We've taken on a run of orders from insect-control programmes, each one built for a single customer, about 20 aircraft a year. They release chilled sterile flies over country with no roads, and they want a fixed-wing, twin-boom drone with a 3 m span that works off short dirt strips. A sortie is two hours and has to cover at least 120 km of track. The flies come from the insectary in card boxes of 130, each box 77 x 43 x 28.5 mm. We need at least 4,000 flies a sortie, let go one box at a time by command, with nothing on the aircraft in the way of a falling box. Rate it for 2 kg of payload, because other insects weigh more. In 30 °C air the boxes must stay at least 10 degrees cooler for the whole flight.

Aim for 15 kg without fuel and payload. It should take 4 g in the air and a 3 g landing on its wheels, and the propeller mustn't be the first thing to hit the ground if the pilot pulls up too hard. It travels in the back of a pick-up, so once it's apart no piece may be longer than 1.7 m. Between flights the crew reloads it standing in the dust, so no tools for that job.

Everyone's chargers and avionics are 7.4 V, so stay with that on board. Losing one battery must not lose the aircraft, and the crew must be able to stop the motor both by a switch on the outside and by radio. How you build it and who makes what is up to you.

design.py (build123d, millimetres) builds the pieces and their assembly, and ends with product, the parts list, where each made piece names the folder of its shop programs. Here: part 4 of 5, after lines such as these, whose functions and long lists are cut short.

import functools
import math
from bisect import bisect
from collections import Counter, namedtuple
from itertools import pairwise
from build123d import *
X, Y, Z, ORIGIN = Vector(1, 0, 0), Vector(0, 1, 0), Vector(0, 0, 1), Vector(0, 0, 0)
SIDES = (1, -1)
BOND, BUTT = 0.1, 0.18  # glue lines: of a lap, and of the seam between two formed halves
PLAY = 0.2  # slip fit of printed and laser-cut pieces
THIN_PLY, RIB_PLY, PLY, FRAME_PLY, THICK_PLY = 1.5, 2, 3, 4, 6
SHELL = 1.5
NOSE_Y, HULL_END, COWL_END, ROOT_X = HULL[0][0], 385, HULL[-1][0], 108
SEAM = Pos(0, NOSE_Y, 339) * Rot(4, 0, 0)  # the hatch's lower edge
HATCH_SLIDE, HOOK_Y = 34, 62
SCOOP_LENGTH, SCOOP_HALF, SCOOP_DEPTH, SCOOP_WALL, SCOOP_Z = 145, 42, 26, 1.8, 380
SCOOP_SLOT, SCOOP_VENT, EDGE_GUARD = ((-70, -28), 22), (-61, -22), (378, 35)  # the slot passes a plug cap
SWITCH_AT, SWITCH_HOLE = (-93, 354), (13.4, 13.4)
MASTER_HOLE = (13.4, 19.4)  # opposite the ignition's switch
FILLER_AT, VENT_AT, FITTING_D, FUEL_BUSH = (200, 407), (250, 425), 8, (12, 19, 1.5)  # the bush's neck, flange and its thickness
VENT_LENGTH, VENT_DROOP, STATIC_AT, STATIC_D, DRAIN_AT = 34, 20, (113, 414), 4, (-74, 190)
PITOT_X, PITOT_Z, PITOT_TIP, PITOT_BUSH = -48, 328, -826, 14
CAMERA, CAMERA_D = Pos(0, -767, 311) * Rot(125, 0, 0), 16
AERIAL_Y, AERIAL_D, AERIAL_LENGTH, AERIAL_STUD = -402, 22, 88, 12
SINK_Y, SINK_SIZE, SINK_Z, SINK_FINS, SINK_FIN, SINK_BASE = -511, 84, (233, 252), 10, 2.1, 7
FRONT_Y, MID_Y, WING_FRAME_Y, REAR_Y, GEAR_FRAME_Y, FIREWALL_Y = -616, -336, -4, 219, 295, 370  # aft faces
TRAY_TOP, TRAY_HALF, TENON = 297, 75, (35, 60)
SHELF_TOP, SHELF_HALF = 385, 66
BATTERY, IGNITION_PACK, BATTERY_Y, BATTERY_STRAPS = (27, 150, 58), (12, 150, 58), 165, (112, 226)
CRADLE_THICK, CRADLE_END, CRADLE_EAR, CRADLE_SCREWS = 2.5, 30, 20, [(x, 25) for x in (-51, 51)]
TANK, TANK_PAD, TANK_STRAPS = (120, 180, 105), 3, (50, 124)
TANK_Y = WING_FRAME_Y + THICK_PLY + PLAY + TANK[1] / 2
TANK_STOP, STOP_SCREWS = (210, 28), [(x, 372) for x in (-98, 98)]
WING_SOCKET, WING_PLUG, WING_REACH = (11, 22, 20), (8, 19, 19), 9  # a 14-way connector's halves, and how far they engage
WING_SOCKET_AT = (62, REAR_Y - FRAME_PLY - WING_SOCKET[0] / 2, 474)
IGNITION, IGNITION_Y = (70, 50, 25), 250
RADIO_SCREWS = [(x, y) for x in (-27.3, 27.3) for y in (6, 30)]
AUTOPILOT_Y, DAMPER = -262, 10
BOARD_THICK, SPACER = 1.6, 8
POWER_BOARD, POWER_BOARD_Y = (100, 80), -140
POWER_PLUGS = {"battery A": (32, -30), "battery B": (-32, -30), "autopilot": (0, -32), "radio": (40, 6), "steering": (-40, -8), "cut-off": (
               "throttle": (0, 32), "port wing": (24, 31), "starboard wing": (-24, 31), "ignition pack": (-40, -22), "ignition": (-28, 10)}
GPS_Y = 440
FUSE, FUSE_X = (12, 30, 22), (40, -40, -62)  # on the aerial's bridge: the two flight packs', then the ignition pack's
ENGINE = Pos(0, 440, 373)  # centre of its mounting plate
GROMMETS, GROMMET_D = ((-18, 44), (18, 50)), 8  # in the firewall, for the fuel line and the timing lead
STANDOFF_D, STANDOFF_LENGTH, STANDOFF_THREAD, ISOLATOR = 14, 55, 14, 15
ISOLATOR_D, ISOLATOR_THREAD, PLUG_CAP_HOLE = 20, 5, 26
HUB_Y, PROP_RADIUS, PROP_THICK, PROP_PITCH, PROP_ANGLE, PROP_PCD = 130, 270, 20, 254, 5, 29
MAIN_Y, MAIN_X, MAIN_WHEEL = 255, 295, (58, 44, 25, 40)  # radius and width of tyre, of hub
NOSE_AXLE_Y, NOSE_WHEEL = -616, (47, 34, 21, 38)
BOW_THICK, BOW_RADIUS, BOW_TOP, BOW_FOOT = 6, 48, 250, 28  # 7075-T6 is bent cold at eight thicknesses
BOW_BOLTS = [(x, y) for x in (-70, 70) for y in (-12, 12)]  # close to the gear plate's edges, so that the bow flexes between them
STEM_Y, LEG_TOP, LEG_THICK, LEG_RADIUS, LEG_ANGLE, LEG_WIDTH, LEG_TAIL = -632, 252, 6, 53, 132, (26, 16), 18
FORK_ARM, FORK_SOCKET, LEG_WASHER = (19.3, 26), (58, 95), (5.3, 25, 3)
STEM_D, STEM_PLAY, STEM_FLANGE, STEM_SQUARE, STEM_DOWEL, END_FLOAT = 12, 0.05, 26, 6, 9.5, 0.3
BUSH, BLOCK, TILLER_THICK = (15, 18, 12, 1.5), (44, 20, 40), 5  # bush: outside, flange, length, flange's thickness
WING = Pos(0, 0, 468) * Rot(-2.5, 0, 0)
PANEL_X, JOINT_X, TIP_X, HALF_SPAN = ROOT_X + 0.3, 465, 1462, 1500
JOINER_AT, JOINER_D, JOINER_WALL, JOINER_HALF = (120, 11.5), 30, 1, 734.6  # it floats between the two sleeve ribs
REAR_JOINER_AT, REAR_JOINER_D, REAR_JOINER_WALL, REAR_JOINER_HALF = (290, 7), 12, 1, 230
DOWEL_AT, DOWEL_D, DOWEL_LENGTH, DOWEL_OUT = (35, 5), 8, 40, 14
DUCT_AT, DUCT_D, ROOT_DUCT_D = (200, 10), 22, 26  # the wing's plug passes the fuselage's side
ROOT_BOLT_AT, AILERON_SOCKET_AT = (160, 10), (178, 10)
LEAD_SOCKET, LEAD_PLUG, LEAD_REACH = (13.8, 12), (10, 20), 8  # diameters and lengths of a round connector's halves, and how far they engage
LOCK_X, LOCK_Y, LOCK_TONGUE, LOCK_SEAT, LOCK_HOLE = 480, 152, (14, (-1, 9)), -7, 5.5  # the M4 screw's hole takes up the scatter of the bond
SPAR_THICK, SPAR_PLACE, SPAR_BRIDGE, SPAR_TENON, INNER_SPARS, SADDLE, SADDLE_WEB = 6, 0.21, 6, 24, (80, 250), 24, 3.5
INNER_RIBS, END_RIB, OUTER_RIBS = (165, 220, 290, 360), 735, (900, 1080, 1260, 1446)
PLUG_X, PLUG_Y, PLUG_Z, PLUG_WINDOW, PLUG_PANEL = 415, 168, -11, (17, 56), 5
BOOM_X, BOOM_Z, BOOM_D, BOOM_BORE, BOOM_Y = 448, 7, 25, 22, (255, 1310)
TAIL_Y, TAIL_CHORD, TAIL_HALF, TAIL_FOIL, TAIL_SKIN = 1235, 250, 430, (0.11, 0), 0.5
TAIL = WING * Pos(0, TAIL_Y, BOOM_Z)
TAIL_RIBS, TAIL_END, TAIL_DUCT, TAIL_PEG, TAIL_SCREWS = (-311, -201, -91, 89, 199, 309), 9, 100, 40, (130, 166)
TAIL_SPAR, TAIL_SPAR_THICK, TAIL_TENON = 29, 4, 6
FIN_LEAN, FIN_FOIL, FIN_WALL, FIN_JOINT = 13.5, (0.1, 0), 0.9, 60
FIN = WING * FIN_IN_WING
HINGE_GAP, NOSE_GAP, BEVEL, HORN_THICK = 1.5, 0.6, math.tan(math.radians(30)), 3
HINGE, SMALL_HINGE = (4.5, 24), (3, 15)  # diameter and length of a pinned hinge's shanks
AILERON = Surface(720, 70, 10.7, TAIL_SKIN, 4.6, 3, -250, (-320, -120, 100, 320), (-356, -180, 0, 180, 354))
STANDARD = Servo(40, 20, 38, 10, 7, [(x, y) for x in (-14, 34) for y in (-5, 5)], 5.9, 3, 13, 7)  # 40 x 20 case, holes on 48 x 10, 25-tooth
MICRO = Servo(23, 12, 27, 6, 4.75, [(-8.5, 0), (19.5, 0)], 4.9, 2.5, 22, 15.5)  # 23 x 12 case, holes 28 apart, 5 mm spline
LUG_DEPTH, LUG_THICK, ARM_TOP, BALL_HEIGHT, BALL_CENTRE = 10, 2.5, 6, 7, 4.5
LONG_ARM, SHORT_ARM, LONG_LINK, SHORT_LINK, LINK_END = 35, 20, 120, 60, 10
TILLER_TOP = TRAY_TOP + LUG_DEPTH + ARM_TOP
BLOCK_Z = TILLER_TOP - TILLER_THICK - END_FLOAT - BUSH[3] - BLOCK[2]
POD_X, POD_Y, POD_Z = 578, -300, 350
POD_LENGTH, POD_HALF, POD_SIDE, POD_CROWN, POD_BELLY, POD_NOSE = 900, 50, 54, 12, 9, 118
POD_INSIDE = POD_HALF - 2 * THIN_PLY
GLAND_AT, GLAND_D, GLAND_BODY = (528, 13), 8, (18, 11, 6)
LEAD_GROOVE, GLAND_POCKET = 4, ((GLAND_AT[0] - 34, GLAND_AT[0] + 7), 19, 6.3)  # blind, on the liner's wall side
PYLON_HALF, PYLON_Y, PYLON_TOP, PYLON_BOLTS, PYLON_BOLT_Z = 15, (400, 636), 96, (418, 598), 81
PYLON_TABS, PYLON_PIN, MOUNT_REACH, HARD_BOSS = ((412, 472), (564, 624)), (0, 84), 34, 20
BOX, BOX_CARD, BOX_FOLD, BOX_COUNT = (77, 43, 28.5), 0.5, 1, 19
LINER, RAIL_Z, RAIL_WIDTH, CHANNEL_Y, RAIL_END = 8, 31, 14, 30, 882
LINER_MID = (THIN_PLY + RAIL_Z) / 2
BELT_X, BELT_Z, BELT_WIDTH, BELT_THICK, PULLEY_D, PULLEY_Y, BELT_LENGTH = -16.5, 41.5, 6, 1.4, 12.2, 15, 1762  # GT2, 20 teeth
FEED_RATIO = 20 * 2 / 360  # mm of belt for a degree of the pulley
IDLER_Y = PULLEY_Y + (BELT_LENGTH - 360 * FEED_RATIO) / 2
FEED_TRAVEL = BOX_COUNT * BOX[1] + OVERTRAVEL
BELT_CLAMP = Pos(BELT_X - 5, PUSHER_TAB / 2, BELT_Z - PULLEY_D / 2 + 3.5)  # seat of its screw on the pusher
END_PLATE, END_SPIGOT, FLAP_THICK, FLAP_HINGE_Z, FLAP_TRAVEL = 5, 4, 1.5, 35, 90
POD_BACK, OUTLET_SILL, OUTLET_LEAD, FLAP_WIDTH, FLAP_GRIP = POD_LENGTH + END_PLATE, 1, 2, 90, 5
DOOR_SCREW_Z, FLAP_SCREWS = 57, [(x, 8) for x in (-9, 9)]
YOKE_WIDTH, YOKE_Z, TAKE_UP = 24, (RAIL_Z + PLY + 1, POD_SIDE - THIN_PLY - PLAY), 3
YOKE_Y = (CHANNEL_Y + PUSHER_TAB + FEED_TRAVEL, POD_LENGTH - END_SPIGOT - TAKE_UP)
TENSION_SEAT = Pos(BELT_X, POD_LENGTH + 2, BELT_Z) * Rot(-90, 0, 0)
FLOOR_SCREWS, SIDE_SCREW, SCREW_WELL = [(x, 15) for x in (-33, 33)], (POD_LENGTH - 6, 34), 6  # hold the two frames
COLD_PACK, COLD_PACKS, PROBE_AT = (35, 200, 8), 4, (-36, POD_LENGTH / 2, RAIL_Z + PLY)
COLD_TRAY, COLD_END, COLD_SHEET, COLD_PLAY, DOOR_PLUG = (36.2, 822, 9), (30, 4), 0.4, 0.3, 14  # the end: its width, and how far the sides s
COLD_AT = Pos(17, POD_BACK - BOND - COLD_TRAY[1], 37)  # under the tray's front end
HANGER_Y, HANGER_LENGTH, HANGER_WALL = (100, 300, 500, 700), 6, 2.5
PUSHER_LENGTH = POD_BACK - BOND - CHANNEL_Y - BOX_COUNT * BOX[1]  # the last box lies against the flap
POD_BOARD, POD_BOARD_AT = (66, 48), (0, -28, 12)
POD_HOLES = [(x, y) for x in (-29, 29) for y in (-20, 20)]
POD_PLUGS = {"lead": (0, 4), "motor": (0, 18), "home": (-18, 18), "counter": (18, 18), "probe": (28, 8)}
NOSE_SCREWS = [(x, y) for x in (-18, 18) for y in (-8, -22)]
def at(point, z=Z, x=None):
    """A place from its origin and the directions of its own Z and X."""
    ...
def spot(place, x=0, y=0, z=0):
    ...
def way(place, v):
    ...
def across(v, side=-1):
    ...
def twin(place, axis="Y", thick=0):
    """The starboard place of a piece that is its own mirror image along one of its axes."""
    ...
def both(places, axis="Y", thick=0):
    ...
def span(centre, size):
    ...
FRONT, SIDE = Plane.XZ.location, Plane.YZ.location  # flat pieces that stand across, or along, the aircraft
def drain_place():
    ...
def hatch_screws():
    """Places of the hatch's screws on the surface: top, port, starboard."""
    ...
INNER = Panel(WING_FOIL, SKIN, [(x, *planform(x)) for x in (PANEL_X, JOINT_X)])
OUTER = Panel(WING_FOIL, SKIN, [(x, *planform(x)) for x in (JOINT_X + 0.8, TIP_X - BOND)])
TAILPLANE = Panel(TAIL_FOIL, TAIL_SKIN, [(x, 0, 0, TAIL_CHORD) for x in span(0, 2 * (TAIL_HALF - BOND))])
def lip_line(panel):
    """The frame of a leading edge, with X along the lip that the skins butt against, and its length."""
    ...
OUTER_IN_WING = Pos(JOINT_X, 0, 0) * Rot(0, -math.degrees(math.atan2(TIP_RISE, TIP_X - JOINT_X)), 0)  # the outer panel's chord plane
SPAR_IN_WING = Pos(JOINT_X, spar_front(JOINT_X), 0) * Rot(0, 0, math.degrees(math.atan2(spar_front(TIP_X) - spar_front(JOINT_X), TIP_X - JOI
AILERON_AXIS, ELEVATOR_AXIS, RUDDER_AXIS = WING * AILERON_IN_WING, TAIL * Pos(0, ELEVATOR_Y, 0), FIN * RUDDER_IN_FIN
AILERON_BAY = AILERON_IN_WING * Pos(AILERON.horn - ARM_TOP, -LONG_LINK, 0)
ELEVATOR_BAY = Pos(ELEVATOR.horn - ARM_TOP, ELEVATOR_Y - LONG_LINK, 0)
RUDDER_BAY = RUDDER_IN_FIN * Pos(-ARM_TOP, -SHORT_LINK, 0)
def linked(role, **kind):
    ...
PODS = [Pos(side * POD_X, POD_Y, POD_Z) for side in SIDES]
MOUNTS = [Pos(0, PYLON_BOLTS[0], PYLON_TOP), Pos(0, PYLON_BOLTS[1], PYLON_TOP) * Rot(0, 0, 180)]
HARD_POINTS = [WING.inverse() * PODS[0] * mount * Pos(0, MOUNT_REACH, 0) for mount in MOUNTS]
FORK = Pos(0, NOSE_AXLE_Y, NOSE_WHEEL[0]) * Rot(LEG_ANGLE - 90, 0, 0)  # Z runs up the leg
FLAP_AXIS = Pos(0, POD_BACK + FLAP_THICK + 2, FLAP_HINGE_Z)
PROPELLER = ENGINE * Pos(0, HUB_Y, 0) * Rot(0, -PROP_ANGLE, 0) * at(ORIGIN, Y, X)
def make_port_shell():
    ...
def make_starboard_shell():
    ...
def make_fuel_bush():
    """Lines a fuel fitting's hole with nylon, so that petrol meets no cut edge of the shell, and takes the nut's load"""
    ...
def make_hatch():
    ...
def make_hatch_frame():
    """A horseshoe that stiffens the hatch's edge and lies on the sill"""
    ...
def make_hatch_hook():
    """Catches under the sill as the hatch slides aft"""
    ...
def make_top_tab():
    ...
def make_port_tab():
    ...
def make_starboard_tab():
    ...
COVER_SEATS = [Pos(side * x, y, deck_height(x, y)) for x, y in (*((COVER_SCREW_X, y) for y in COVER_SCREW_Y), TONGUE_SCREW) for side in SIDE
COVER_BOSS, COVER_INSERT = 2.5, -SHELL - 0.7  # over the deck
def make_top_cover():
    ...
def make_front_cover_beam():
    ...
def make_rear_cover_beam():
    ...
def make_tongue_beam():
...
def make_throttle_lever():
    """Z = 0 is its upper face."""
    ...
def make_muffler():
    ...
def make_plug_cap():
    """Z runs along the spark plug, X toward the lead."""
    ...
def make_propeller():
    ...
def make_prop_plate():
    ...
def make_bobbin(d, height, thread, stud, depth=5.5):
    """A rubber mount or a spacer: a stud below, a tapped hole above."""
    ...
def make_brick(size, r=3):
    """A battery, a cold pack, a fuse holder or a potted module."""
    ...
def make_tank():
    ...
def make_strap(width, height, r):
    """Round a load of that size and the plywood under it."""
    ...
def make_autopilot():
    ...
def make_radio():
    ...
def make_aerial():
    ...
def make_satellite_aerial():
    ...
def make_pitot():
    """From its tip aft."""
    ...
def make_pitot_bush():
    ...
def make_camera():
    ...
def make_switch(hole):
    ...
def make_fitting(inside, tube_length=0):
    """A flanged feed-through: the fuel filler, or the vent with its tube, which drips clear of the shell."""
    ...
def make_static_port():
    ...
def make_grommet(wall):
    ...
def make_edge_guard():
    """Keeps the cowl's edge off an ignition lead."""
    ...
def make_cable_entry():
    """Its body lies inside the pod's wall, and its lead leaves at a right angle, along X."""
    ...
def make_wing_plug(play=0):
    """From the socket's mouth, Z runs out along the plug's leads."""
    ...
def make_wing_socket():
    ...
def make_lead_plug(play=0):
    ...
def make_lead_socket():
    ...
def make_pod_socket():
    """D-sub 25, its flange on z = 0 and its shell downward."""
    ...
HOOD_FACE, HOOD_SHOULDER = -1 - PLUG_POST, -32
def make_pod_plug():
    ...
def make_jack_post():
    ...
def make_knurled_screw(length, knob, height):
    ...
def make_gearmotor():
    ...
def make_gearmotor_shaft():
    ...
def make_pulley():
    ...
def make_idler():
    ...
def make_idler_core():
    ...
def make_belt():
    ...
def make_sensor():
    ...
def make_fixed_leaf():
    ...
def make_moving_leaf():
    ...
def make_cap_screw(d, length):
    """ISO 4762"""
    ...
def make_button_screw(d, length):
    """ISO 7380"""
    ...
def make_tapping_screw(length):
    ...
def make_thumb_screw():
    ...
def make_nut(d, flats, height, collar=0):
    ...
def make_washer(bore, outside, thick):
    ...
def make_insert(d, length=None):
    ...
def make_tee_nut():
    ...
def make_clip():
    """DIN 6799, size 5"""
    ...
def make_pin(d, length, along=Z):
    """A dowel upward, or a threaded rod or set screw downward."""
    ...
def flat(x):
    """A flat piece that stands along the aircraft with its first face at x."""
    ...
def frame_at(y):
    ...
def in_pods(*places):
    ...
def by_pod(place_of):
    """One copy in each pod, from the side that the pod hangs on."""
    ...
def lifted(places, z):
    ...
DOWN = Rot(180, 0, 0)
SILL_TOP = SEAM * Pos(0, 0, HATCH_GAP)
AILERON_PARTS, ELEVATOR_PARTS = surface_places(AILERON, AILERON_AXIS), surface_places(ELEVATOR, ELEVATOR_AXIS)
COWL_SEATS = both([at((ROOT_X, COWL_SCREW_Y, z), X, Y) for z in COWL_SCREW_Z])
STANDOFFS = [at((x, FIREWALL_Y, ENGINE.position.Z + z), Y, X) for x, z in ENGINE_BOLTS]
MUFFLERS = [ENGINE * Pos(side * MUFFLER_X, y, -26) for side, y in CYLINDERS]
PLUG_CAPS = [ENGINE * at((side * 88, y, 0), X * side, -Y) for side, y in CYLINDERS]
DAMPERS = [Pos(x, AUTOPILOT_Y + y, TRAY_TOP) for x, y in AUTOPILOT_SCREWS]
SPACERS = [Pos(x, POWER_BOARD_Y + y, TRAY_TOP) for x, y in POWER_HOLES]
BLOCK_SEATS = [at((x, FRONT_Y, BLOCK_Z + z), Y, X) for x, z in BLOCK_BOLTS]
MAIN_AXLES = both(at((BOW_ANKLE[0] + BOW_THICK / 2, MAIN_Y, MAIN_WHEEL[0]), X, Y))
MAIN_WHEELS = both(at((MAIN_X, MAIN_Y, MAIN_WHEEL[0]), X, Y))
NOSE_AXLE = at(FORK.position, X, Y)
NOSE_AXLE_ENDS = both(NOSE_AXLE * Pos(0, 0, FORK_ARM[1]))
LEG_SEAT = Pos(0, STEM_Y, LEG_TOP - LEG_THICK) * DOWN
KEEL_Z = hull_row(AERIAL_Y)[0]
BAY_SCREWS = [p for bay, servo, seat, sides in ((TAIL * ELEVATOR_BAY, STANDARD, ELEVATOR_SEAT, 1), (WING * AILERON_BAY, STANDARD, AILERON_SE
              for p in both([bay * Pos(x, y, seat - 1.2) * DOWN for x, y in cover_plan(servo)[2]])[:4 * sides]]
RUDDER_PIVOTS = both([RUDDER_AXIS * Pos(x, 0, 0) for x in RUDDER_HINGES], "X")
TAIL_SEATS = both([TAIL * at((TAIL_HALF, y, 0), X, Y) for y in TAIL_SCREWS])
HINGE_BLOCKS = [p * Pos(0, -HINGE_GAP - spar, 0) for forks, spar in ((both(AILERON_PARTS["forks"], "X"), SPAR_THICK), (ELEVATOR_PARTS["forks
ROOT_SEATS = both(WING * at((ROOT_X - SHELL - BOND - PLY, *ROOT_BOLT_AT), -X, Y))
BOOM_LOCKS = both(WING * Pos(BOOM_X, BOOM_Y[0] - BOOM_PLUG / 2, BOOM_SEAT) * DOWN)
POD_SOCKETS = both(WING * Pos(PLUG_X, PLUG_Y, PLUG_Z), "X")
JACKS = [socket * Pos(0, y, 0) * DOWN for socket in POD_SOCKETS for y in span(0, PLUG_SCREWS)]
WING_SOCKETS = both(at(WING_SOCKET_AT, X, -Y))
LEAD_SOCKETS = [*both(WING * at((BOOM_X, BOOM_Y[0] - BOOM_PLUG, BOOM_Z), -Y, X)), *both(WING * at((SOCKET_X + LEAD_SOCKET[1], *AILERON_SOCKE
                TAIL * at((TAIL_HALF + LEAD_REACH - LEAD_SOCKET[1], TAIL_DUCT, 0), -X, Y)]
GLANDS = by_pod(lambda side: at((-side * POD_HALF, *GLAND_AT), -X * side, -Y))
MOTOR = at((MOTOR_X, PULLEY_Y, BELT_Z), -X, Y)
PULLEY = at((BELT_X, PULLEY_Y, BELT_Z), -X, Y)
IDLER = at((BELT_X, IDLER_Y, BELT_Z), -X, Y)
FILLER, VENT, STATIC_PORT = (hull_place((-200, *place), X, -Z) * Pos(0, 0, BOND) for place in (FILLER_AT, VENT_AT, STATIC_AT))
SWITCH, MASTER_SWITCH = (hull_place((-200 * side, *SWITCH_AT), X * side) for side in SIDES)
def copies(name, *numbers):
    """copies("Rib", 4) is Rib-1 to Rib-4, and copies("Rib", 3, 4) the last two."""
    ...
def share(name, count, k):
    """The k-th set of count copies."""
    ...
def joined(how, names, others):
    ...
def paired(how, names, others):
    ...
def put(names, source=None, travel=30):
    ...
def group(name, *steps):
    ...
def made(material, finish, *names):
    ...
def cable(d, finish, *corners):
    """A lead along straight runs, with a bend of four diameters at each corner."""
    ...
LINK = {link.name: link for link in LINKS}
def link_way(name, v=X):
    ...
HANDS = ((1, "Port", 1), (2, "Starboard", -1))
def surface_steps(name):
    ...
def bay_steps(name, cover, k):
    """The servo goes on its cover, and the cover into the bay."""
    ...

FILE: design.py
def outer_steps(k, hand, side):
    """The boom's and the aileron's plugs go in through the boom socket's window, which the outer panel then shuts."""
    out, up, aft, name = X * side, way(WING, Z), way(WING, Y), hand.lower()
    panel_up = across(way(WING * OUTER_IN_WING, Z), side)
    return [{"put": [f"Lead plug-{k}"], "path": [-aft * 20, out * 40]}, put(f"Lead plug-{k + 2}", out, 40),
            group(name + " aileron spar", put(f"Aileron spar-{k}"), put(share("Hinge block", 4, k), -aft)),
            group(name + " outer panel", put(f"Outer sleeve-{k}"), put(f"{hand} hard point-1", -out, 280), put(share("Wing insert", 2, k), -Z),
                  put(f"Main spar-{k}", -aft), put(f"Sleeve rib-{k}", up, 60), put([f"Outer rib {n}-{k}" for n in "ABCD"], -up, 60), put(f"Joint rib-{k}", -out),
                  put(f"@{name} aileron spar", aft, 80), put(f"{hand} leading edge-1", -aft), put(f"{hand} outer lower skin-1", -panel_up, 40),
                  put([f"{hand} servo frame-1", f"Outer trailing edge-{k}"], up, 60),
                  put(f"{hand} outer upper skin-1", panel_up, 50), *surface_steps(name + " aileron"), put(f"{hand} wing tip-1", out),
                  *bay_steps(name + " aileron", f"{hand} servo cover-1", 1 + k)),
            put(f"@{name} outer panel", out, 290), put(f"Wing lock screw-{k}", -up)]


def fin_joins(k, hand):
    return [*joined("glue", f"Boom-{k}", [f"Boom plug-{k}", f"{hand} fin root-1"]), *joined("glue", f"{hand} fin-1", [f"{hand} fin root-1", *share("Small hinge fork", 3, k)]),
            *joined("glue", f"Rudder-{k}", [f"Rudder horn-{k}", *share("Small hinge tongue", 3, k)]), [f"{hand} blister-1", f"{hand} fin cover-1", "glue"],
            *joined("press", share("Tail insert", 2, k), f"Tail end rib-{k}"), [f"Lead socket-{k}", f"Boom plug-{k}", "glue"]]


def fin_steps(k, hand, side):
    name = hand.lower() + " rudder"
    aft, inboard, forward = link_way(name, Y), link_way(name, -Z), way(WING, -Y)
    return [group(hand.lower() + " fin", put(f"{hand} fin-1"),
                  group(name, put(f"Rudder-{k}"), put(f"Rudder horn-{k}", inboard),
                        *(put(hinge, -aft) for hinge in zip(share("Small hinge tongue", 3, k), share("Small hinge fork", 3, k)))),
                  put("@" + name, aft), *bay_steps(name, f"{hand} fin cover-1", 3 + k), put(f"{hand} blister-1", inboard),
                  put(f"{hand} fin root-1", across(way(FIN, Vector(0, -0.9, -1)), side)), put(f"Boom-{k}", forward, 100), put(f"Boom plug-{k}", forward),
                  put(f"Lead socket-{k}", forward), *[put("Lead socket-5", -X), put("Lead plug-5", -X)] * (side > 0)),
            put(f"@{hand.lower()} fin", X * side), put(share("Tail screw", 2, k), X * side, 40)]


def pod_joins(k):
    walls, floor, deck = share("Pod wall", 2, k), f"Pod floor-{k}", f"Pod deck-{k}"
    outboard, inboard = walls if k == 1 else walls[::-1]
    return [*joined("glue", walls, [floor, deck]),
            *(j for name in ("Upper facing", "Upper liner", "Rail") for j in paired("glue", share(name, 2, k), walls)),
            *joined("glue", [f"Lower facing-{k}", f"Liner-{k}"], outboard), *joined("glue", [f"Inboard facing-{k}", f"Inboard liner-{k}"], inboard),
            [f"Belly cap-{k}", floor, "glue"], *joined("glue", deck, [f"Top cap-{k}", *share("Tray hanger", len(HANGER_Y), k), f"Pylon front-{k}", *share("Pylon cheek", 2, k)]),
            *joined("glue", f"Pylon front-{k}", [f"Pylon pin-{k}", *share("Pylon cheek", 2, k)]),
            *paired("glue", share("Infrared sensor", 2, k), [f"Motor frame-{k}", f"End frame-{k}"]), [f"Cold probe-{k}", f"Rail-{2 * k}", "glue"],
            [f"Cold tray-{k}", f"Pod door-{k}", "glue"], *joined("rests", share("Cold pack", COLD_PACKS, k), f"Cold tray-{k}"), [f"Door insert-{k}", f"End frame-{k}", "press"],
            *joined("press", [f"Idler insert-{k}", f"Tension insert-{k}"], f"Idler yoke-{k}"), [f"Flap-{k}", f"Flap leaf-{k}", "glue"],
            *(j for n in (2 * k - 1, 2 * k) for j in joined("press", share("Mount insert", 2, n), f"Pod mount-{n}"))]


def pod_steps(k, hand, side):
    name, out = hand.lower(), X * side
    from_sides = lambda piece: [put(copy, X * s) for copy, s in zip(share(piece, 2, k), SIDES)]
    return [*(step for n in (2 * k - 1, 2 * k) for step in (
                group(f"mount {n}", put(f"Pod mount-{n}"), *(put(copy, X * s) for copy, s in zip(share("Mount insert", 2, n), SIDES))),
                put(f"@mount {n}", -Z), put(f"Mount screw-{n}", -Z))),
            group(name + " pod", put(f"Pod floor-{k}"), *from_sides("Pod wall"), put(f"Cable entry-{k}", out), put(f"Inboard liner-{k}", out), put(f"Liner-{k}", -out),
                  put(share("Rail", 2, k), Z), put([*share("Upper liner", 2, k), f"Cold probe-{k}"], Z), put(f"Pusher-{k}", -Y, 90),
                  group(name + " feed", put(f"Motor frame-{k}"), put(f"Infrared sensor-{2 * k - 1}", Y), put([f"Gearmotor-{k}", f"Gearmotor shaft-{k}"], X, 70),
                        put(share("Motor screw", 2, k), -X, 12), put(f"Pulley-{k}", -X, 20), put(f"Pulley screw-{k}", Y, 12),
                        put(f"Pod board-{k}", Z), put(share("Pod board screw", 4, k), Z, 12)),
                  put(f"@{name} feed", -Y, 50),
                  group(name + " yoke", put(f"Idler yoke-{k}"), put(f"Idler insert-{k}", X, 8), put(f"Tension insert-{k}", Y, 8),
                        put([f"Idler core-{k}", f"Idler-{k}"], -Y), put(f"Idler screw-{k}", -X)),
                  group(name + " outlet", put(f"End frame-{k}"), put(f"Infrared sensor-{2 * k}", -Z), put(f"@{name} yoke", -Y), put([f"Tension screw-{k}", f"Door insert-{k}"], Y)),
                  put(f"@{name} outlet", Y, 50), {"put": [f"Belt-{k}"], "in_place": "threaded"}, put(f"Belt screw-{k}", Z),
                  group(name + " deck", put(f"Pod deck-{k}"), put(share("Tray hanger", len(HANGER_Y), k), -Z), put(share("Pylon cheek", 2, k), Z), put(f"Pylon front-{k}", Z, 50),
                        put(f"Top cap-{k}", Z, 60), put(f"Pylon pin-{k}", -Y)),
                  put(f"@{name} deck", Z), put(f"Belly cap-{k}", -Z), *from_sides("Upper facing"), put(f"Lower facing-{k}", out), put(f"Inboard facing-{k}", -out),
                  put(share("Floor screw", 2, k), -Z), *from_sides("Side screw"), put(f"Entry nut-{k}", -out), put(f"Pod nose-{k}", -Y, 70), put(share("Nose screw", 4, k), -Z, 12)),
            put(f"@{name} pod", -Z, 50), put(share("Thumb screw", 2, k), out), put(share("Pylon screw", 2, k), -out),
            put(f"Pod plug-{k}", way(WING, -Z)), put(share("Jack screw", 2, k), way(WING, -Z), 35),
            *(put(box, Y, POD_LENGTH) for box in share("Fly box", BOX_COUNT, k)),
            group(name + " door", put(f"Pod door-{k}"), put(f"Cold tray-{k}", -Y), put([f"Frame leaf-{k}", f"Flap leaf-{k}"], Y), put(share("Flap screw", 2, k), Y, 12),
                  put(f"Flap-{k}", -Y), put(share("Cold pack", COLD_PACKS, k), Z)),
            put(f"@{name} door", Y, POD_LENGTH), put(f"Door screw-{k}", Y)]


def pod_joints(pod, name):
    """The belt moves the pusher, and the box that leaves lifts the sprung flap."""
    opened = {"after": {name + " flap": FLAP_TRAVEL}}
    hinge = lambda what, place: {"name": f"{name} {what}", "type": "hinge", "on": "airframe", "moves": f"{name} {what}", "at": (pod * place).position, "axis": X}
    return [{"name": name + " feed", "type": "slide", "on": "airframe", "moves": name + " feed", "at": spot(pod, 0, CHANNEL_Y + PUSHER_LENGTH / 2, RAIL_Z / 2), "axis": Y, "range": [0, FEED_TRAVEL], **opened},
            {**hinge("pulley", PULLEY), "range": [0, FEED_TRAVEL / FEED_RATIO], **opened}, hinge("idler", IDLER),
            {**hinge("flap", FLAP_AXIS), "range": [0, FLAP_TRAVEL], "holds_by": "load"}]


def from_board(plug, height):
    """The first two points of a lead that rises from a socket of the power board."""
    x, y = POWER_PLUGS[plug]
    return (x, POWER_BOARD_Y + y, TRAY_TOP + SPACER + BOARD_THICK), (x, POWER_BOARD_Y + y, height)


def socket_back(k, out=0):
    return spot(LEAD_SOCKETS[k - 1], z=-LEAD_SOCKET[1] - out)


def plug_back(k, out=0):
    return spot(LEAD_SOCKETS[k - 1], z=LEAD_PLUG[1] - LEAD_REACH + out)


def side_cables(k, hand, side):
    name, pod, root = hand.lower(), PODS[k - 1], WING_SOCKETS[k - 1]
    on = lambda place, *p: across(spot(place, *p), side)
    duct = lambda x, dy, dz: on(WING, x, DUCT_AT[0] + dy, DUCT_AT[1] + dz)
    # From the wing's plug into the duct, in which each lead has its own lane
    lane = lambda end, dy, dz: [*(spot(root, z=WING_PLUG[2] - WING_REACH + out) + Vector(0, dy / 2, dz) for out in (0, 6)), duct(ROOT_X - 9, dy, dz), duct(end, dy, dz)]
    socket = lambda plug, z: [spot(pod, POD_PLUGS[plug][0], POD_BOARD_AT[1] + POD_PLUGS[plug][1], h) for h in (POD_BOARD_AT[2] + BOARD_THICK, z)]
    gland, groove, entry = GLANDS[k - 1], -side * (POD_INSIDE - LEAD_GROOVE / 2), GLAND_AT[0] + GLAND_BODY[1] / 2 - GLAND_BODY[0]
    counter = COUNTER.position
    return [cable(6, "grey plastic", *from_board(name + " wing", 440), (side * 10, 140, 445), spot(root, z=10 - WING_SOCKET_AT[0]), spot(root, z=-WING_SOCKET[2])),
            cable(3, "orange plastic", *lane(INNER_RIBS[-1] + 15, 0, 6), socket_back(k + 2, 16) + Z * 3, socket_back(k + 2) + Z * 3),
            cable(3, "orange plastic", plug_back(k + 2), plug_back(k + 2, 50), duct(POD_X - 25, 0, 0), duct(END_RIB + 20, 0, 0),
                  on(WING * AILERON_BAY, -STANDARD.height - 20, 22, 0), on(WING * AILERON_BAY, -STANDARD.height, 22, 0)),
            cable(3.5, "orange plastic", *lane(BOOM_X, 2, BOOM_Z - DUCT_AT[1]), plug_back(k)),
            cable(3, "orange plastic", socket_back(k) + X * 2 * side + Z * 2, on(WING, BOOM_X + 2, BOOM_Y[1] + 15, BOOM_Z + 2),
                  on(FIN, 0, 1400, FIN_JOINT - 8), on(FIN, 0, 1420, FIN_JOINT + 16), on(FIN * RUDDER_BAY, -MICRO.height + 4, -32, 0), on(FIN * RUDDER_BAY, -MICRO.height + 4, -MICRO.shaft, 0)),
            cable(3, "grey plastic", *lane(INNER_RIBS[-1] + 10, -5, 0), on(WING, PLUG_X, PLUG_Y - 8, PLUG_Z + 25), on(WING, PLUG_X, PLUG_Y - 8, PLUG_Z + 4.5)),
            cable(7, "black rubber", spot(POD_SOCKETS[k - 1], z=-52), spot(POD_SOCKETS[k - 1], z=-88), spot(gland, z=50) - Z * 3, spot(gland, z=6)),
            cable(2, "grey plastic", *(spot(pod, groove, y, z) for y, z in ((entry, GLAND_AT[1]), (entry - 5, GLAND_AT[1]), (entry - 16, LINER_MID), (CHANNEL_Y - 6, LINER_MID))),
                  spot(pod, groove * 0.9, -8, LINER_MID), spot(pod, groove * 0.8, POD_BOARD_AT[1] + POD_PLUGS["lead"][1] - 3, 34), *socket("lead", 34)[::-1]),
            cable(2, "red plastic", *socket("motor", BELT_Z), spot(pod, 6, 1, BELT_Z), spot(pod, 38, PULLEY_Y - 10, BELT_Z)),
            cable(1.2, "yellow plastic", *socket("home", 28), spot(pod, HOME_SWITCH.position.X, 8, HOME_SWITCH.position.Z), spot(pod * HOME_SWITCH, z=-8)),
            cable(1.2, "yellow plastic", *socket("counter", 46), spot(pod, counter.X, -14, 46), spot(pod, counter.X, 20, 46), spot(pod, counter.X, counter.Y, 50), spot(pod * COUNTER, z=-8)),
            cable(1.2, "yellow plastic", *socket("probe", 40), spot(pod, PROBE_AT[0], -18, 40), *(spot(pod * Pos(PROBE_AT), 0, y, 1.5) for y in (CHANNEL_Y - PROBE_AT[1], -7.5)))]


if __name__ == "__main__":
    cap, button, tapping, insert, washer, nut = map(functools.cache, (make_cap_screw, make_button_screw, make_tapping_screw, make_insert, make_washer, make_nut))

    def each(piece, places):
        return [place * piece for place in places]

    assembly = Compound(children=[
        make_port_shell(),  # Port shell-1
        make_starboard_shell(),  # Starboard shell-1
        SEAM * make_hatch(),  # Hatch-1
        SILL_TOP * make_hatch_frame(),  # Hatch frame-1
        SILL_TOP * Pos(0, HOOK_Y, 0) * make_hatch_hook(),  # Hatch hook-1
        hatch_screws()[0] * make_top_tab(),  # Top tab-1
        hatch_screws()[1] * make_port_tab(),  # Port tab-1
        twin(hatch_screws()[1], "X") * make_starboard_tab(),  # Starboard tab-1
        *each(insert(4), lifted(hatch_screws(), -SHELL - 0.3)),  # Hatch insert
        *each(button(4, 8), lifted(hatch_screws(), 0.02)),  # Hatch screw
        make_top_cover(),  # Top cover-1
        make_front_cover_beam(),  # Front cover beam-1
        make_rear_cover_beam(),  # Rear cover beam-1
        make_tongue_beam(),  # Tongue beam-1
        *each(insert(3), lifted(COVER_SEATS, COVER_INSERT)),  # Cover insert
        *each(cap(3, 10), lifted(COVER_SEATS, COVER_BOSS)),  # Cover screw
        make_nose_block(),  # Nose block-1
        *each(make_scoop(), both(Pos(ROOT_X - SHELL - BOND, HULL_END, SCOOP_Z), "Z")),  # Scoop
        make_cowl(),  # Cowl-1
        *each(insert(3), lifted(COWL_SEATS, -SHELL - BOND)),  # Cowl insert
        *each(button(3, 8), COWL_SEATS),  # Cowl screw
        *each(make_edge_guard(), both(Pos(ROOT_X - 1, HULL_END, EDGE_GUARD[0]), "X")),  # Edge guard
        frame_at(FRONT_Y) * make_front_bulkhead(),  # Front bulkhead-1
        frame_at(MID_Y) * make_mid_frame(),  # Mid frame-1
        frame_at(WING_FRAME_Y) * make_wing_bulkhead(),  # Wing bulkhead-1
        frame_at(REAR_Y) * make_rear_bulkhead(),  # Rear bulkhead-1
        frame_at(GEAR_FRAME_Y) * make_gear_frame(),  # Gear frame-1
        frame_at(FIREWALL_Y) * make_firewall(),  # Firewall-1
        *each(make_grommet(THICK_PLY), [frame_at(FIREWALL_Y) * Pos(x, ENGINE.position.Z + z) for x, z in GROMMETS]),  # Grommet
        Pos(0, 0, BOW_TOP) * make_gear_plate(),  # Gear plate-1
        Pos(0, 0, TRAY_TOP - PLY) * make_tray(),  # Tray-1
        Pos(0, 0, SHELF_TOP - PLY) * make_shelf(),  # Shelf-1
        SILL_TOP * Pos(0, 0, -PLY) * make_sill(),  # Sill-1
        *each(make_doubler(), both(flat(ROOT_X - SHELL - BOND - PLY), "Z", PLY)),  # Doubler
        WING * at((-PANEL_X, *JOINER_AT), X, Y) * make_centre_sleeve(),  # Centre sleeve-1
        WING * at((-JOINER_HALF, *JOINER_AT), X, Y) * make_main_joiner(),  # Main joiner-1
        WING * at((-REAR_JOINER_HALF, *REAR_JOINER_AT), X, Y) * make_rear_joiner(),  # Rear joiner-1

        CAMERA * make_camera(),  # Camera-1
        at((PITOT_X, PITOT_TIP, PITOT_Z), Y, X) * make_pitot(),  # Pitot-1
        at((PITOT_X, PITOT_TIP, PITOT_Z), Y, X) * make_pitot_bush(),  # Pitot bush-1
        SWITCH * make_switch(SWITCH_HOLE),  # Ignition switch-1
        MASTER_SWITCH * make_switch(MASTER_HOLE),  # Master switch-1
        STATIC_PORT * make_static_port(),  # Static port-1
        Pos(0, AERIAL_Y, KEEL_Z) * make_aerial(),  # Radio aerial-1
        Pos(0, AERIAL_Y, KEEL_Z + SHELL + 0.3) * nut(12, 18, 6),  # Aerial nut-1
        SILL_TOP * Pos(0, GPS_Y, 0) * make_satellite_aerial(),  # Satellite aerial-1
        Pos(0, SINK_Y, SINK_Z[1]) * Rot(0, 180, 0) * make_heat_sink(),  # Heat sink-1
        Pos(0, SINK_Y, SINK_Z[1]) * make_radio(),  # Radio-1
        *each(cap(3, 50), [Pos(x, SINK_Y + y, TRAY_TOP) for x, y in RADIO_SCREWS]),  # Radio screw
        Pos(0, AUTOPILOT_Y, TRAY_TOP + DAMPER) * make_autopilot(),  # Autopilot-1
        *each(make_bobbin(10, DAMPER, 3, 8), DAMPERS),  # Damper
        Pos(0, POWER_BOARD_Y, TRAY_TOP + SPACER) * make_power_board(),  # Power board-1
        *each(make_bobbin(5.5, SPACER, 3, 8), SPACERS),  # Board spacer
        *each(nut(3, 5.5, 2.4, 1.6), [p * DOWN for p in lifted(DAMPERS + SPACERS, -PLY)]),  # Tray nut
        *each(button(3, 6), lifted(DAMPERS, DAMPER + 2) + lifted(SPACERS, SPACER + BOARD_THICK)),  # Equipment screw
        SILL_TOP * Pos(0, BATTERY_Y, 0) * make_battery_cradle(),  # Battery cradle-1
        *each(button(3, 10), [SILL_TOP * Pos(x, BATTERY_Y + y, CRADLE_THICK) for x, y in CRADLE_SCREWS]),  # Cradle screw
        *each(nut(3, 5.5, 2.4, 1.6), [SILL_TOP * Pos(x, BATTERY_Y + y, -PLY) * DOWN for x, y in CRADLE_SCREWS]),  # Cradle nut
        *each(make_brick(BATTERY), both(SILL_TOP * Pos((BATTERY[0] + IGNITION_PACK[0]) / 2, BATTERY_Y, CRADLE_THICK))),  # Battery
        SILL_TOP * Pos(0, BATTERY_Y, CRADLE_THICK) * make_brick(IGNITION_PACK),  # Ignition battery-1
        *each(make_brick(FUSE), [SILL_TOP * Pos(x, GPS_Y, 0) for x in FUSE_X[:2]]),  # Pack fuse
        SILL_TOP * Pos(FUSE_X[2], GPS_Y, 0) * make_brick(FUSE),  # Ignition fuse-1
        *each(make_strap(CRADLE[0], BATTERY[2] + CRADLE_THICK, 3), [SILL_TOP * Pos(0, y, 0) for y in BATTERY_STRAPS]),  # Battery strap
        frame_at(WING_FRAME_Y + THICK_PLY) * make_tank_stop(),  # Tank stop-1
        *each(tapping(9.5), [frame_at(WING_FRAME_Y - FRAME_PLY) * Pos(x, z) for x, z in STOP_SCREWS]),  # Stop screw
        Pos(0, TANK_Y, TRAY_TOP) * make_tank_pad(),  # Tank pad-1
        Pos(0, TANK_Y, TRAY_TOP + TANK_PAD) * make_tank(),  # Tank-1
        *each(make_strap(TANK[0], TANK[2] + TANK_PAD, 12), [Pos(0, y, TRAY_TOP) for y in TANK_STRAPS]),  # Tank strap
        FILLER * make_fitting(10),  # Fuel filler-1
        VENT * make_fitting(10, VENT_LENGTH),  # Fuel vent-1
        *each(make_fuel_bush(), [FILLER, VENT]),  # Fuel bush
        *each(nut(8, 13, 4), [p * DOWN for p in lifted([FILLER, VENT], -SHELL - PLAY - FUEL_BUSH[2])]),  # Fuel nut
        drain_place() * Pos(0, 0, BOND / 2) * DOWN * make_grommet(2),  # Drain grommet-1
        Pos(0, IGNITION_Y, SHELF_TOP) * make_brick(IGNITION),  # Ignition module-1
        Pos(0, IGNITION_Y, SHELF_TOP) * make_strap(IGNITION[0], IGNITION[2], 3),  # Ignition strap-1
        Pos(-62, -45, TRAY_TOP) * make_brick((18, 44, 9), 1.5),  # Ignition cutoff-1

        ENGINE * make_engine(),  # Engine-1
        PROPELLER * make_crankshaft(),  # Crankshaft-1
        LINK["throttle"].frame * Rot(LINK["throttle"].lean, 0, 0) * at(ORIGIN, X, -Z) * make_throttle_lever(),  # Throttle lever-1
        *each(make_standoff(), STANDOFFS),  # Standoff
        *each(make_bobbin(ISOLATOR_D, ISOLATOR, 5, 10, ISOLATOR_THREAD), lifted(STANDOFFS, STANDOFF_LENGTH)),  # Isolator
        *each(make_tee_nut(), [p * DOWN for p in lifted(STANDOFFS, -THICK_PLY)]),  # Firewall nut
        *each(make_pin(5, 20, -Z), lifted(STANDOFFS, 12)),  # Firewall stud
        *each(washer(5.3, 10, 1), lifted(STANDOFFS, STANDOFF_LENGTH + ISOLATOR + 5)),  # Engine washer
        *each(cap(5, 10), lifted(STANDOFFS, STANDOFF_LENGTH + ISOLATOR + 6)),  # Engine screw
        *each(make_muffler(), MUFFLERS),  # Muffler
        *each(cap(4, 40), [p * Pos(0, y, -32) * DOWN for p in MUFFLERS for y in (-16, 16)]),  # Muffler screw
        *each(make_plug_cap(), PLUG_CAPS),  # Plug cap
        PROPELLER * make_propeller(),  # Propeller-1
        PROPELLER * Pos(0, 0, PROP_THICK) * make_prop_plate(),  # Propeller plate-1
        *each(cap(5, 35), [PROPELLER * Pos(p + Z * (PROP_THICK + 4)) for p in PROP_BOLTS]),  # Propeller screw

        Pos(0, MAIN_Y, 0) * make_main_bow(),  # Main bow-1
        *each(button(5, 14), [Pos(x, MAIN_Y + y, BOW_TOP - BOW_THICK) * DOWN for x, y in BOW_BOLTS]),  # Bow screw
        *each(make_tee_nut(), [Pos(x, MAIN_Y + y, BOW_TOP + THICK_PLY) for x, y in BOW_BOLTS]),  # Tee nut
        *each(make_main_axle(), MAIN_AXLES),  # Main axle
        *each(nut(6, 10, 5.2, 1.8), [p * DOWN for p in lifted(MAIN_AXLES, -BOW_THICK)]),  # Axle nut
        *each(washer(6.4, 12, 1.6), lifted(MAIN_AXLES, AXLE_GROOVE - 1.6)),  # Wheel washer
        *each(make_clip(), lifted(MAIN_AXLES, AXLE_GROOVE)),  # Wheel clip
        *each(make_hub(MAIN_WHEEL), MAIN_WHEELS),  # Main hub
        *each(make_tyre(MAIN_WHEEL), MAIN_WHEELS),  # Main tyre

        make_nose_leg(),  # Nose leg-1
        FORK * make_nose_fork(),  # Nose fork-1
        NOSE_AXLE * make_nose_axle(),  # Nose axle-1
        NOSE_AXLE * make_hub(NOSE_WHEEL),  # Nose hub-1
        NOSE_AXLE * make_tyre(NOSE_WHEEL),  # Nose tyre-1
        *each(washer(3.2, 9, 0.8), [*NOSE_AXLE_ENDS, Pos(0, STEM_Y, TILLER_TOP)]),  # End washer
        *each(button(3, 8), lifted([*NOSE_AXLE_ENDS, Pos(0, STEM_Y, TILLER_TOP)], 0.8)),  # End screw
        Pos(0, STEM_Y, LEG_TOP) * make_steering_stem(),  # Steering stem-1
        Pos(0, STEM_Y + STEM_DOWEL, LEG_TOP - LEG_THICK) * make_pin(3, 16),  # Stem dowel-1
        LEG_SEAT * washer(*LEG_WASHER),  # Leg washer-1
        LEG_SEAT * Pos(0, 0, LEG_WASHER[2]) * button(5, 16),  # Leg screw-1
        Pos(0, STEM_Y, BLOCK_Z) * make_steering_block(),  # Steering block-1
        *each(make_bush(), [Pos(0, STEM_Y, BLOCK_Z + BLOCK[2]), Pos(0, STEM_Y, BLOCK_Z) * DOWN]),  # Steering bush
        *each(washer(4.3, 9, 0.8), BLOCK_SEATS),  # Block washer
        *each(cap(4, 20), lifted(BLOCK_SEATS, 0.8)),  # Block screw
        at((0, STEM_Y, TILLER_TOP - TILLER_THICK), Z, -X) * make_tiller(),  # Tiller-1

        WING * make_port_inner_upper_skin(),  # Port inner upper skin-1
        WING * make_port_inner_lower_skin(),  # Port inner lower skin-1
        WING * make_starboard_inner_upper_skin(),  # Starboard inner upper skin-1
        WING * make_starboard_inner_lower_skin(),  # Starboard inner lower skin-1
        WING * make_port_outer_upper_skin(),  # Port outer upper skin-1
        WING * make_port_outer_lower_skin(),  # Port outer lower skin-1
        WING * make_starboard_outer_upper_skin(),  # Starboard outer upper skin-1
        WING * make_starboard_outer_lower_skin(),  # Starboard outer lower skin-1
        *each(make_inner_leading_edge(), [WING * Pos(x, 0, 0) * lip_line(INNER)[0] for x in (0, -PANEL_X - JOINT_X)]),  # Inner leading edge
        WING * lip_line(OUTER)[0] * make_port_leading_edge(),  # Port leading edge-1
        twin(WING * lip_line(OUTER)[0], "X") * make_starboard_leading_edge(),  # Starboard leading edge-1
        *each(make_inner_trailing_edge(), both(WING * trailing_place(INNER_TRAILING), "X")),  # Inner trailing edge
        *each(make_outer_trailing_edge(), both(WING * trailing_place(OUTER_TRAILING), "X")),  # Outer trailing edge
        WING * make_port_wing_tip(),  # Port wing tip-1
        WING * make_starboard_wing_tip(),  # Starboard wing tip-1
        WING * make_port_boom_socket(),  # Port boom socket-1
        WING * make_starboard_boom_socket(),  # Starboard boom socket-1
        WING * make_port_hard_point(),  # Port hard point-1
        WING * make_starboard_hard_point(),  # Starboard hard point-1
        *each(insert(5), both([WING * p * DOWN for p in HARD_POINTS])),  # Wing insert
        *each(make_root_rib(), both(WING * flat(PANEL_X), "Z", THICK_PLY)),  # Root rib
        *each(make_inner_rib(), both([WING * flat(x) for x in INNER_RIBS], "Z", RIB_PLY)),  # Inner rib
        *each(make_joint_rib(), both(WING * flat(JOINT_X), "Z", FRAME_PLY)),  # Joint rib
        *each(make_sleeve_rib(), both(WING * flat(END_RIB), "Z", PLY)),  # Sleeve rib
        *each(make_outer_rib_a(), both(WING * flat(OUTER_RIBS[0]), "Z", RIB_PLY)),  # Outer rib A
        *each(make_outer_rib_b(), both(WING * flat(OUTER_RIBS[1]), "Z", RIB_PLY)),  # Outer rib B
        *each(make_outer_rib_c(), both(WING * flat(OUTER_RIBS[2]), "Z", RIB_PLY)),  # Outer rib C
        *each(make_outer_rib_d(), both(WING * flat(OUTER_RIBS[3]), "Z", RIB_PLY)),  # Outer rib D
        *each(make_inner_front_spar(), both(WING * frame_at(INNER_SPARS[0] + PLY), "Z", PLY)),  # Inner front spar
        *each(make_inner_rear_spar(), both(WING * frame_at(INNER_SPARS[1] + PLY), "Z", PLY)),  # Inner rear spar
        *each(make_main_spar(), both(WING * SPAR_IN_WING * frame_at(SPAR_THICK), "Z", SPAR_THICK)),  # Main spar
        *each(make_aileron_spar(), both(AILERON_AXIS * frame_at(-HINGE_GAP), "Z", SPAR_THICK)),  # Aileron spar
        *each(make_inner_sleeve(), both(WING * at((PANEL_X, *JOINER_AT), X, Y), "X")),  # Inner sleeve
        *each(make_outer_sleeve(), both(WING * at((JOINT_X, *JOINER_AT), X, Y), "X")),  # Outer sleeve
        *each(make_pin(DOWEL_D, DOWEL_LENGTH), both(WING * at((JOINT_X + DOWEL_OUT, *DOWEL_AT), -X, Y))),  # Wing dowel
        *each(insert(4), both(WING * Pos(LOCK_X, LOCK_Y, LOCK_TONGUE[1][0]) * DOWN)),  # Lock insert
        *each(button(4, 12), both(WING * Pos(LOCK_X, LOCK_Y, LOCK_SEAT) * DOWN)),  # Wing lock screw
        *each(make_tee_nut(), both(WING * at((PANEL_X + THICK_PLY, *ROOT_BOLT_AT), X, Y))),  # Root nut
        *each(washer(5.3, 10, 1), ROOT_SEATS),  # Root washer
        *each(cap(5, 16), lifted(ROOT_SEATS, 1)),  # Root screw
        *each(make_plug_pad(), both(WING * Pos(PLUG_X, 0, 0), "X")),  # Plug pad
        *each(make_pod_socket(), POD_SOCKETS),  # Pod socket
        *each(make_jack_post(), lifted(JACKS, 1)),  # Socket screw
        *each(nut(3, 5.5, 2.4, 1.6), [p * DOWN for p in lifted(JACKS, -PLUG_PANEL)]),  # Socket nut
        *each(make_pod_plug(), POD_SOCKETS),  # Pod plug
        *each(make_knurled_screw(30, 6, 20), lifted(JACKS, -HOOD_SHOULDER)),  # Jack screw
        *each(make_wing_socket(), WING_SOCKETS),  # Wing socket
        *each(make_wing_plug(), WING_SOCKETS),  # Wing plug
        *each(make_lead_socket(), LEAD_SOCKETS),  # Lead socket
        *each(make_lead_plug(), LEAD_SOCKETS),  # Lead plug
        WING * AILERON_BAY * make_port_servo_frame(),  # Port servo frame-1
        WING * AILERON_BAY * make_port_servo_cover(),  # Port servo cover-1
        twin(WING * AILERON_BAY, "X") * make_starboard_servo_frame(),  # Starboard servo frame-1
        twin(WING * AILERON_BAY, "X") * make_starboard_servo_cover(),  # Starboard servo cover-1
        *each(make_aileron_nose(), both(AILERON_PARTS["nose"], "Z")),  # Aileron nose
        *each(make_aileron_upper_skin(), both(AILERON_PARTS["upper"], "Z", AILERON.skin)),  # Aileron upper skin
        *each(make_aileron_lower_skin(), both(AILERON_PARTS["lower"], "Z", AILERON.skin)),  # Aileron lower skin
        *each(make_aileron_rib(), both(AILERON_PARTS["ribs"], "Z", RIB_PLY)),  # Aileron rib
        *each(make_aileron_horn(), both(AILERON_PARTS["horn"], "Z", HORN_THICK)),  # Aileron horn
        *each(make_aileron_trailing_edge(), both(AILERON_PARTS["strip"], "Z")),  # Aileron trailing edge
        *each(make_aileron_block(), both(AILERON_PARTS["tongues"], "X")),  # Aileron block
        *each(make_hinge_block(), HINGE_BLOCKS),  # Hinge block
        *each(make_hinge_fork(HINGE), both(AILERON_PARTS["forks"], "X") + ELEVATOR_PARTS["forks"]),  # Hinge fork
        *each(make_hinge_tongue(HINGE), both(AILERON_PARTS["tongues"], "X") + ELEVATOR_PARTS["tongues"]),  # Hinge tongue

        *each(tube(BOOM_D, (BOOM_D - BOOM_BORE) / 2, BOOM_Y[1] - BOOM_Y[0]), both(WING * at((BOOM_X, BOOM_Y[0], BOOM_Z), Y, -Z))),  # Boom
        *each(make_boom_plug(), both(WING * at((BOOM_X, BOOM_Y[0], BOOM_Z), Y, -Z))),  # Boom plug
        *each(insert(4, 4), BOOM_LOCKS),  # Boom insert
        *each(button(4, 8), BOOM_LOCKS),  # Boom lock screw
        TAIL * make_tail_upper_skin(),  # Tail upper skin-1
        TAIL * make_tail_lower_skin(),  # Tail lower skin-1
        TAIL * lip_line(TAILPLANE)[0] * make_tail_leading_edge(),  # Tail leading edge-1
        *each(make_tail_rib(), [TAIL * flat(x) for x in TAIL_RIBS]),  # Tail rib
        *each(make_tail_end_rib(), both(TAIL * flat(TAIL_HALF - TAIL_END))),  # Tail end rib
        TAIL * frame_at(TAIL_SPAR + TAIL_SPAR_THICK) * make_tail_front_spar(),  # Tail front spar-1
        TAIL * frame_at(TAIL_BACK) * make_tail_rear_spar(),  # Tail rear spar-1
        *each(insert(4), TAIL_SEATS),  # Tail insert
        *each(button(4, 12), lifted(TAIL_SEATS, 6)),  # Tail screw
        TAIL * ELEVATOR_BAY * make_tail_servo_frame(),  # Tail servo frame-1
        TAIL * ELEVATOR_BAY * make_tail_servo_cover(),  # Tail servo cover-1
        ELEVATOR_PARTS["nose"] * make_elevator_nose(),  # Elevator nose-1
        ELEVATOR_PARTS["upper"] * make_elevator_upper_skin(),  # Elevator upper skin-1
        ELEVATOR_PARTS["lower"] * make_elevator_lower_skin(),  # Elevator lower skin-1
        *each(make_elevator_rib(), ELEVATOR_PARTS["ribs"]),  # Elevator rib
        ELEVATOR_PARTS["horn"] * make_elevator_horn(),  # Elevator horn-1
        ELEVATOR_PARTS["strip"] * make_elevator_trailing_edge(),  # Elevator trailing edge-1
        *each(make_elevator_block(), ELEVATOR_PARTS["tongues"]),  # Elevator block
        FIN * make_port_fin_root(),  # Port fin root-1
        FIN * make_port_fin(),  # Port fin-1
        FIN * RUDDER_BAY * make_port_fin_cover(),  # Port fin cover-1
        FIN * RUDDER_BAY * make_port_blister(),  # Port blister-1
        twin(FIN, "X") * make_starboard_fin_root(),  # Starboard fin root-1
        twin(FIN, "X") * make_starboard_fin(),  # Starboard fin-1
        twin(FIN * RUDDER_BAY, "X") * make_starboard_fin_cover(),  # Starboard fin cover-1
        twin(FIN * RUDDER_BAY, "X") * make_starboard_blister(),  # Starboard blister-1
        *each(make_rudder(), both(RUDDER_AXIS, "Z")),  # Rudder
        *each(make_rudder_horn(), both(RUDDER_AXIS * flat(-HORN_THICK), "Z", HORN_THICK)),  # Rudder horn
        *each(make_hinge_fork(SMALL_HINGE), RUDDER_PIVOTS),  # Small hinge fork
        *each(make_hinge_tongue(SMALL_HINGE), RUDDER_PIVOTS),  # Small hinge tongue

        *each(make_servo(STANDARD), linked("case", servo=STANDARD)),  # Servo
        *each(make_servo_output(STANDARD), linked("arm", servo=STANDARD)),  # Servo output
        *each(make_servo(MICRO), linked("case", servo=MICRO)),  # Rudder servo
        *each(make_servo_output(MICRO), linked("arm", servo=MICRO)),  # Rudder servo output
        *each(make_servo_rail(), [case * Pos(x, 0, -LUG_DEPTH - PLY - THICK_PLY) for case in linked("case")[:2] for x, _ in STANDARD.holes[::2]]),  # Servo rail
        *each(tapping(13), linked("screws")),  # Servo screw
        *each(tapping(6.5), BAY_SCREWS),  # Bay screw
        *each(make_servo_arm(STANDARD, LONG_ARM), linked("arm", arm=LONG_ARM)),  # Long arm
        *each(make_servo_arm(STANDARD, SHORT_ARM), linked("arm", servo=STANDARD, arm=SHORT_ARM)),  # Short arm
        *each(make_servo_arm(MICRO, SHORT_ARM), linked("arm", servo=MICRO)),  # Rudder arm
        *each(button(3, 8), linked("arm screw", servo=STANDARD)),  # Arm screw
        *each(button(2.5, 6), linked("arm screw", servo=MICRO)),  # Rudder arm screw
        *each(make_pin(3, LONG_LINK - 2 * LINK_END, -Z), linked("rod", length=LONG_LINK)),  # Long pushrod
        *each(make_pin(3, SHORT_LINK - 2 * LINK_END, -Z), linked("rod", length=SHORT_LINK)),  # Short pushrod
        *each(make_link_ball(), linked("balls")),  # Link ball
        *each(make_link_eye(), linked("balls")),  # Link eye
        *each(button(3, 10), linked("ball screws")),  # Link screw

        *each(make_pod_floor(), PODS),  # Pod floor
        *each(make_pod_deck(), lifted(PODS, POD_SIDE - THIN_PLY)),  # Pod deck
        *each(make_pod_wall(), in_pods(*both(flat(POD_INSIDE), "Z", THIN_PLY))),  # Pod wall
        *each(make_upper_facing(), in_pods(*both(flat(POD_HALF - THIN_PLY), "Z", THIN_PLY))),  # Upper facing
        *each(make_lower_facing(), both(PODS[0] * flat(POD_HALF - THIN_PLY), "Z", THIN_PLY)),  # Lower facing
        *each(make_inboard_facing(), both(PODS[0] * flat(-POD_HALF), "Z", THIN_PLY)),  # Inboard facing
        *each(make_top_cap(), lifted(PODS, POD_SIDE)),  # Top cap
        *each(make_belly_cap(), in_pods(Rot(0, 180, 0))),  # Belly cap
        *each(make_liner(), both(PODS[0] * flat(POD_INSIDE - LINER), "Z", LINER)),  # Liner
        *each(make_inboard_liner(), by_pod(lambda side: Pos(0, 0, LINER_MID) * Rot(0, 90 + 90 * side, 0) * Pos(0, 0, -LINER_MID) * flat(POD_INSIDE - LINER))),  # Inboard liner
        *each(make_upper_liner(), in_pods(*both(flat(POD_INSIDE - LINER), "Z", LINER))),  # Upper liner
        *each(make_rail(), in_pods(*both(Pos(POD_INSIDE - RAIL_WIDTH / 2, 0, RAIL_Z), "X"))),  # Rail
        *each(make_cold_tray(), in_pods(COLD_AT)),  # Cold tray
        *each(make_tray_hanger(), in_pods(*(Pos(0, y - COLD_AT.position.Y, 0) * COLD_AT for y in HANGER_Y))),  # Tray hanger
        *each(make_brick(COLD_PACK), in_pods(*(COLD_AT * Pos(0, (n + 0.5) * (COLD_PACK[1] + 1.5) + 1, COLD_SHEET) for n in range(COLD_PACKS)))),  # Cold pack
        *each(make_brick((4, 15, 3), 0.8), in_pods(Pos(PROBE_AT))),  # Cold probe
        *each(make_cable_entry(), GLANDS),  # Cable entry
        *each(nut(8, 13, 4), GLANDS),  # Entry nut
        *each(make_pylon_cheek(), in_pods(*both(flat(PYLON_HALF), "Z", PLY))),  # Pylon cheek
        *each(make_pylon_front(), in_pods(frame_at(PYLON_Y[0] + THICK_PLY))),  # Pylon front
        *each(make_pin(3, 50), in_pods(frame_at(PYLON_Y[0] + THICK_PLY) * Pos(*PYLON_PIN))),  # Pylon pin
        *each(make_pod_mount(), in_pods(*MOUNTS)),  # Pod mount
        *each(cap(5, 16), in_pods(*(p * Pos(0, MOUNT_REACH, -8) * DOWN for p in MOUNTS))),  # Mount screw
        *each(insert(5), in_pods(*(p for y in PYLON_BOLTS for p in both(at((PYLON_HALF, y, PYLON_BOLT_Z), X, Y))))),  # Mount insert
        *each(make_thumb_screw(), both([PODS[0] * at((PYLON_HALF + PLY, y, PYLON_BOLT_Z), X, Y) for y in PYLON_BOLTS])),  # Thumb screw
        *each(button(5, 10), both([PODS[0] * at((-PYLON_HALF - PLY, y, PYLON_BOLT_Z), -X, Y) for y in PYLON_BOLTS])),  # Pylon screw
        *each(make_pod_nose(), PODS),  # Pod nose
        *each(tapping(9.5), in_pods(*(Pos(x, y, NOSE_SEAT) * DOWN for x, y in NOSE_SCREWS))),  # Nose screw
        *each(make_motor_frame(), PODS),  # Motor frame
        *each(make_end_frame(), PODS),  # End frame
        *each(tapping(6.5), in_pods(*(Pos(x, y, 0) * DOWN for x, y in FLOOR_SCREWS))),  # Floor screw
        *each(tapping(9.5), in_pods(*both(at((POD_HALF, *SIDE_SCREW), X, Y)))),  # Side screw
        *each(make_pod_door(), PODS),  # Pod door
        *each(insert(3), in_pods(at((0, POD_BACK, DOOR_SCREW_Z), Y, X))),  # Door insert
        *each(make_knurled_screw(6, 10, 5), in_pods(at((0, POD_BACK + FLAP_THICK, DOOR_SCREW_Z), Y, X))),  # Door screw
        *each(make_idler_yoke(), PODS),  # Idler yoke
        *each(insert(3), in_pods(at((BELT_X, YOKE_Y[1], BELT_Z), Y, X))),  # Tension insert
        *each(button(3, 14), in_pods(TENSION_SEAT)),  # Tension screw
        *each(make_pod_board(), in_pods(Pos(POD_BOARD_AT))),  # Pod board
        *each(tapping(6.5), in_pods(*(Pos(POD_BOARD_AT) * Pos(x, y, BOARD_THICK) for x, y in POD_HOLES))),  # Pod board screw
        *each(make_sensor(), in_pods(HOME_SWITCH, COUNTER)),  # Infrared sensor
        *each(make_gearmotor(), in_pods(MOTOR)),  # Gearmotor
        *each(make_gearmotor_shaft(), in_pods(MOTOR)),  # Gearmotor shaft
        *each(button(2.5, 6), in_pods(*(MOTOR * Pos(x, 0, 2) for x in span(0, 15)))),  # Motor screw
        *each(make_pulley(), in_pods(PULLEY)),  # Pulley
        *each(make_pin(3, 5, -Z), in_pods(PULLEY * at((6.5, 0, 8), X, Y))),  # Pulley screw
        *each(make_idler(), in_pods(IDLER)),  # Idler
        *each(make_idler_core(), in_pods(IDLER)),  # Idler core
        *each(cap(3, 25), in_pods(IDLER * Pos(0, 0, YOKE_WIDTH / 2))),  # Idler screw
        *each(insert(3), in_pods(IDLER * Pos(0, 0, -YOKE_WIDTH / 2) * DOWN)),  # Idler insert
        *each(make_belt(), in_pods(Pos(BELT_X, (PULLEY_Y + IDLER_Y) / 2, BELT_Z) * SIDE)),  # Belt
        *each(make_pusher(), in_pods(Pos(0, CHANNEL_Y, 0))),  # Pusher
        *each(tapping(9.5), in_pods(Pos(0, CHANNEL_Y, 0) * BELT_CLAMP)),  # Belt screw
        *each(make_fly_box(), in_pods(*(Pos(0, CHANNEL_Y + PUSHER_LENGTH + n * BOX[1], THIN_PLY) for n in range(BOX_COUNT)))),  # Fly box
        *each(make_flap(), in_pods(frame_at(POD_BACK + FLAP_THICK))),  # Flap
        *each(make_fixed_leaf(), in_pods(FLAP_AXIS)),  # Frame leaf
        *each(make_moving_leaf(), in_pods(FLAP_AXIS)),  # Flap leaf
        *each(tapping(6.5), in_pods(*(FLAP_AXIS * at((x, -1.4, z), Y, X) for x, z in FLAP_SCREWS))),  # Flap screw
    ])

    GREY, LIGHT_GREY, FACING, PALE = "#8a9097 paint", "#b4bac2 paint", "#c98455 paint", "#dfe8d2 plastic"
    ENGINE_NAME = "40 cc two-stroke flat-twin petrol motor 3.5 kW, with carburettor and Hall sensor"
    SERVO_NAME = "digital servo 40 x 20, 7.4 V, 2 N m, 0.15 s per 60 deg, metal gears 300:1, two ball bearings"
    MICRO_NAME = "digital servo 23 x 12, 7.4 V, 0.9 N m, 0.1 s per 60 deg, steel gears, two ball bearings"
    MOTOR_NAME = "geared DC motor 20 mm, 100:1, 7.4 V 3 W, 0.3 N m, with magnetic encoder"
    SHELLS = ["Port shell-1", "Starboard shell-1"]
    FRAMES = ["Front bulkhead-1", "Mid frame-1", "Wing bulkhead-1", "Rear bulkhead-1", "Gear frame-1", "Firewall-1"]
    FUSES = [*copies("Pack fuse", 2), "Ignition fuse-1"]
    TABS = ["Top tab-1", "Port tab-1", "Starboard tab-1"]
    BEAMS = ["Front cover beam-1", "Rear cover beam-1", "Tongue beam-1"]
    UP, AFT = way(WING, Z), way(WING, Y)

    def hands(*names):
        return [f"{hand} {name}" for name in names for _, hand, _ in HANDS]

    def standard(size, *names, **more):
        return {name: {"bought": size, **more} for name in names}

    pieces = {
        **made("PC-ABS", GREY, "Hatch", *hands("shell")),
        **made("plywood", GREY, "Tail upper skin", "Tail lower skin", *hands("inner upper skin", "inner lower skin", "outer upper skin", "outer lower skin"),
               "Aileron upper skin", "Aileron lower skin", "Elevator upper skin", "Elevator lower skin"),
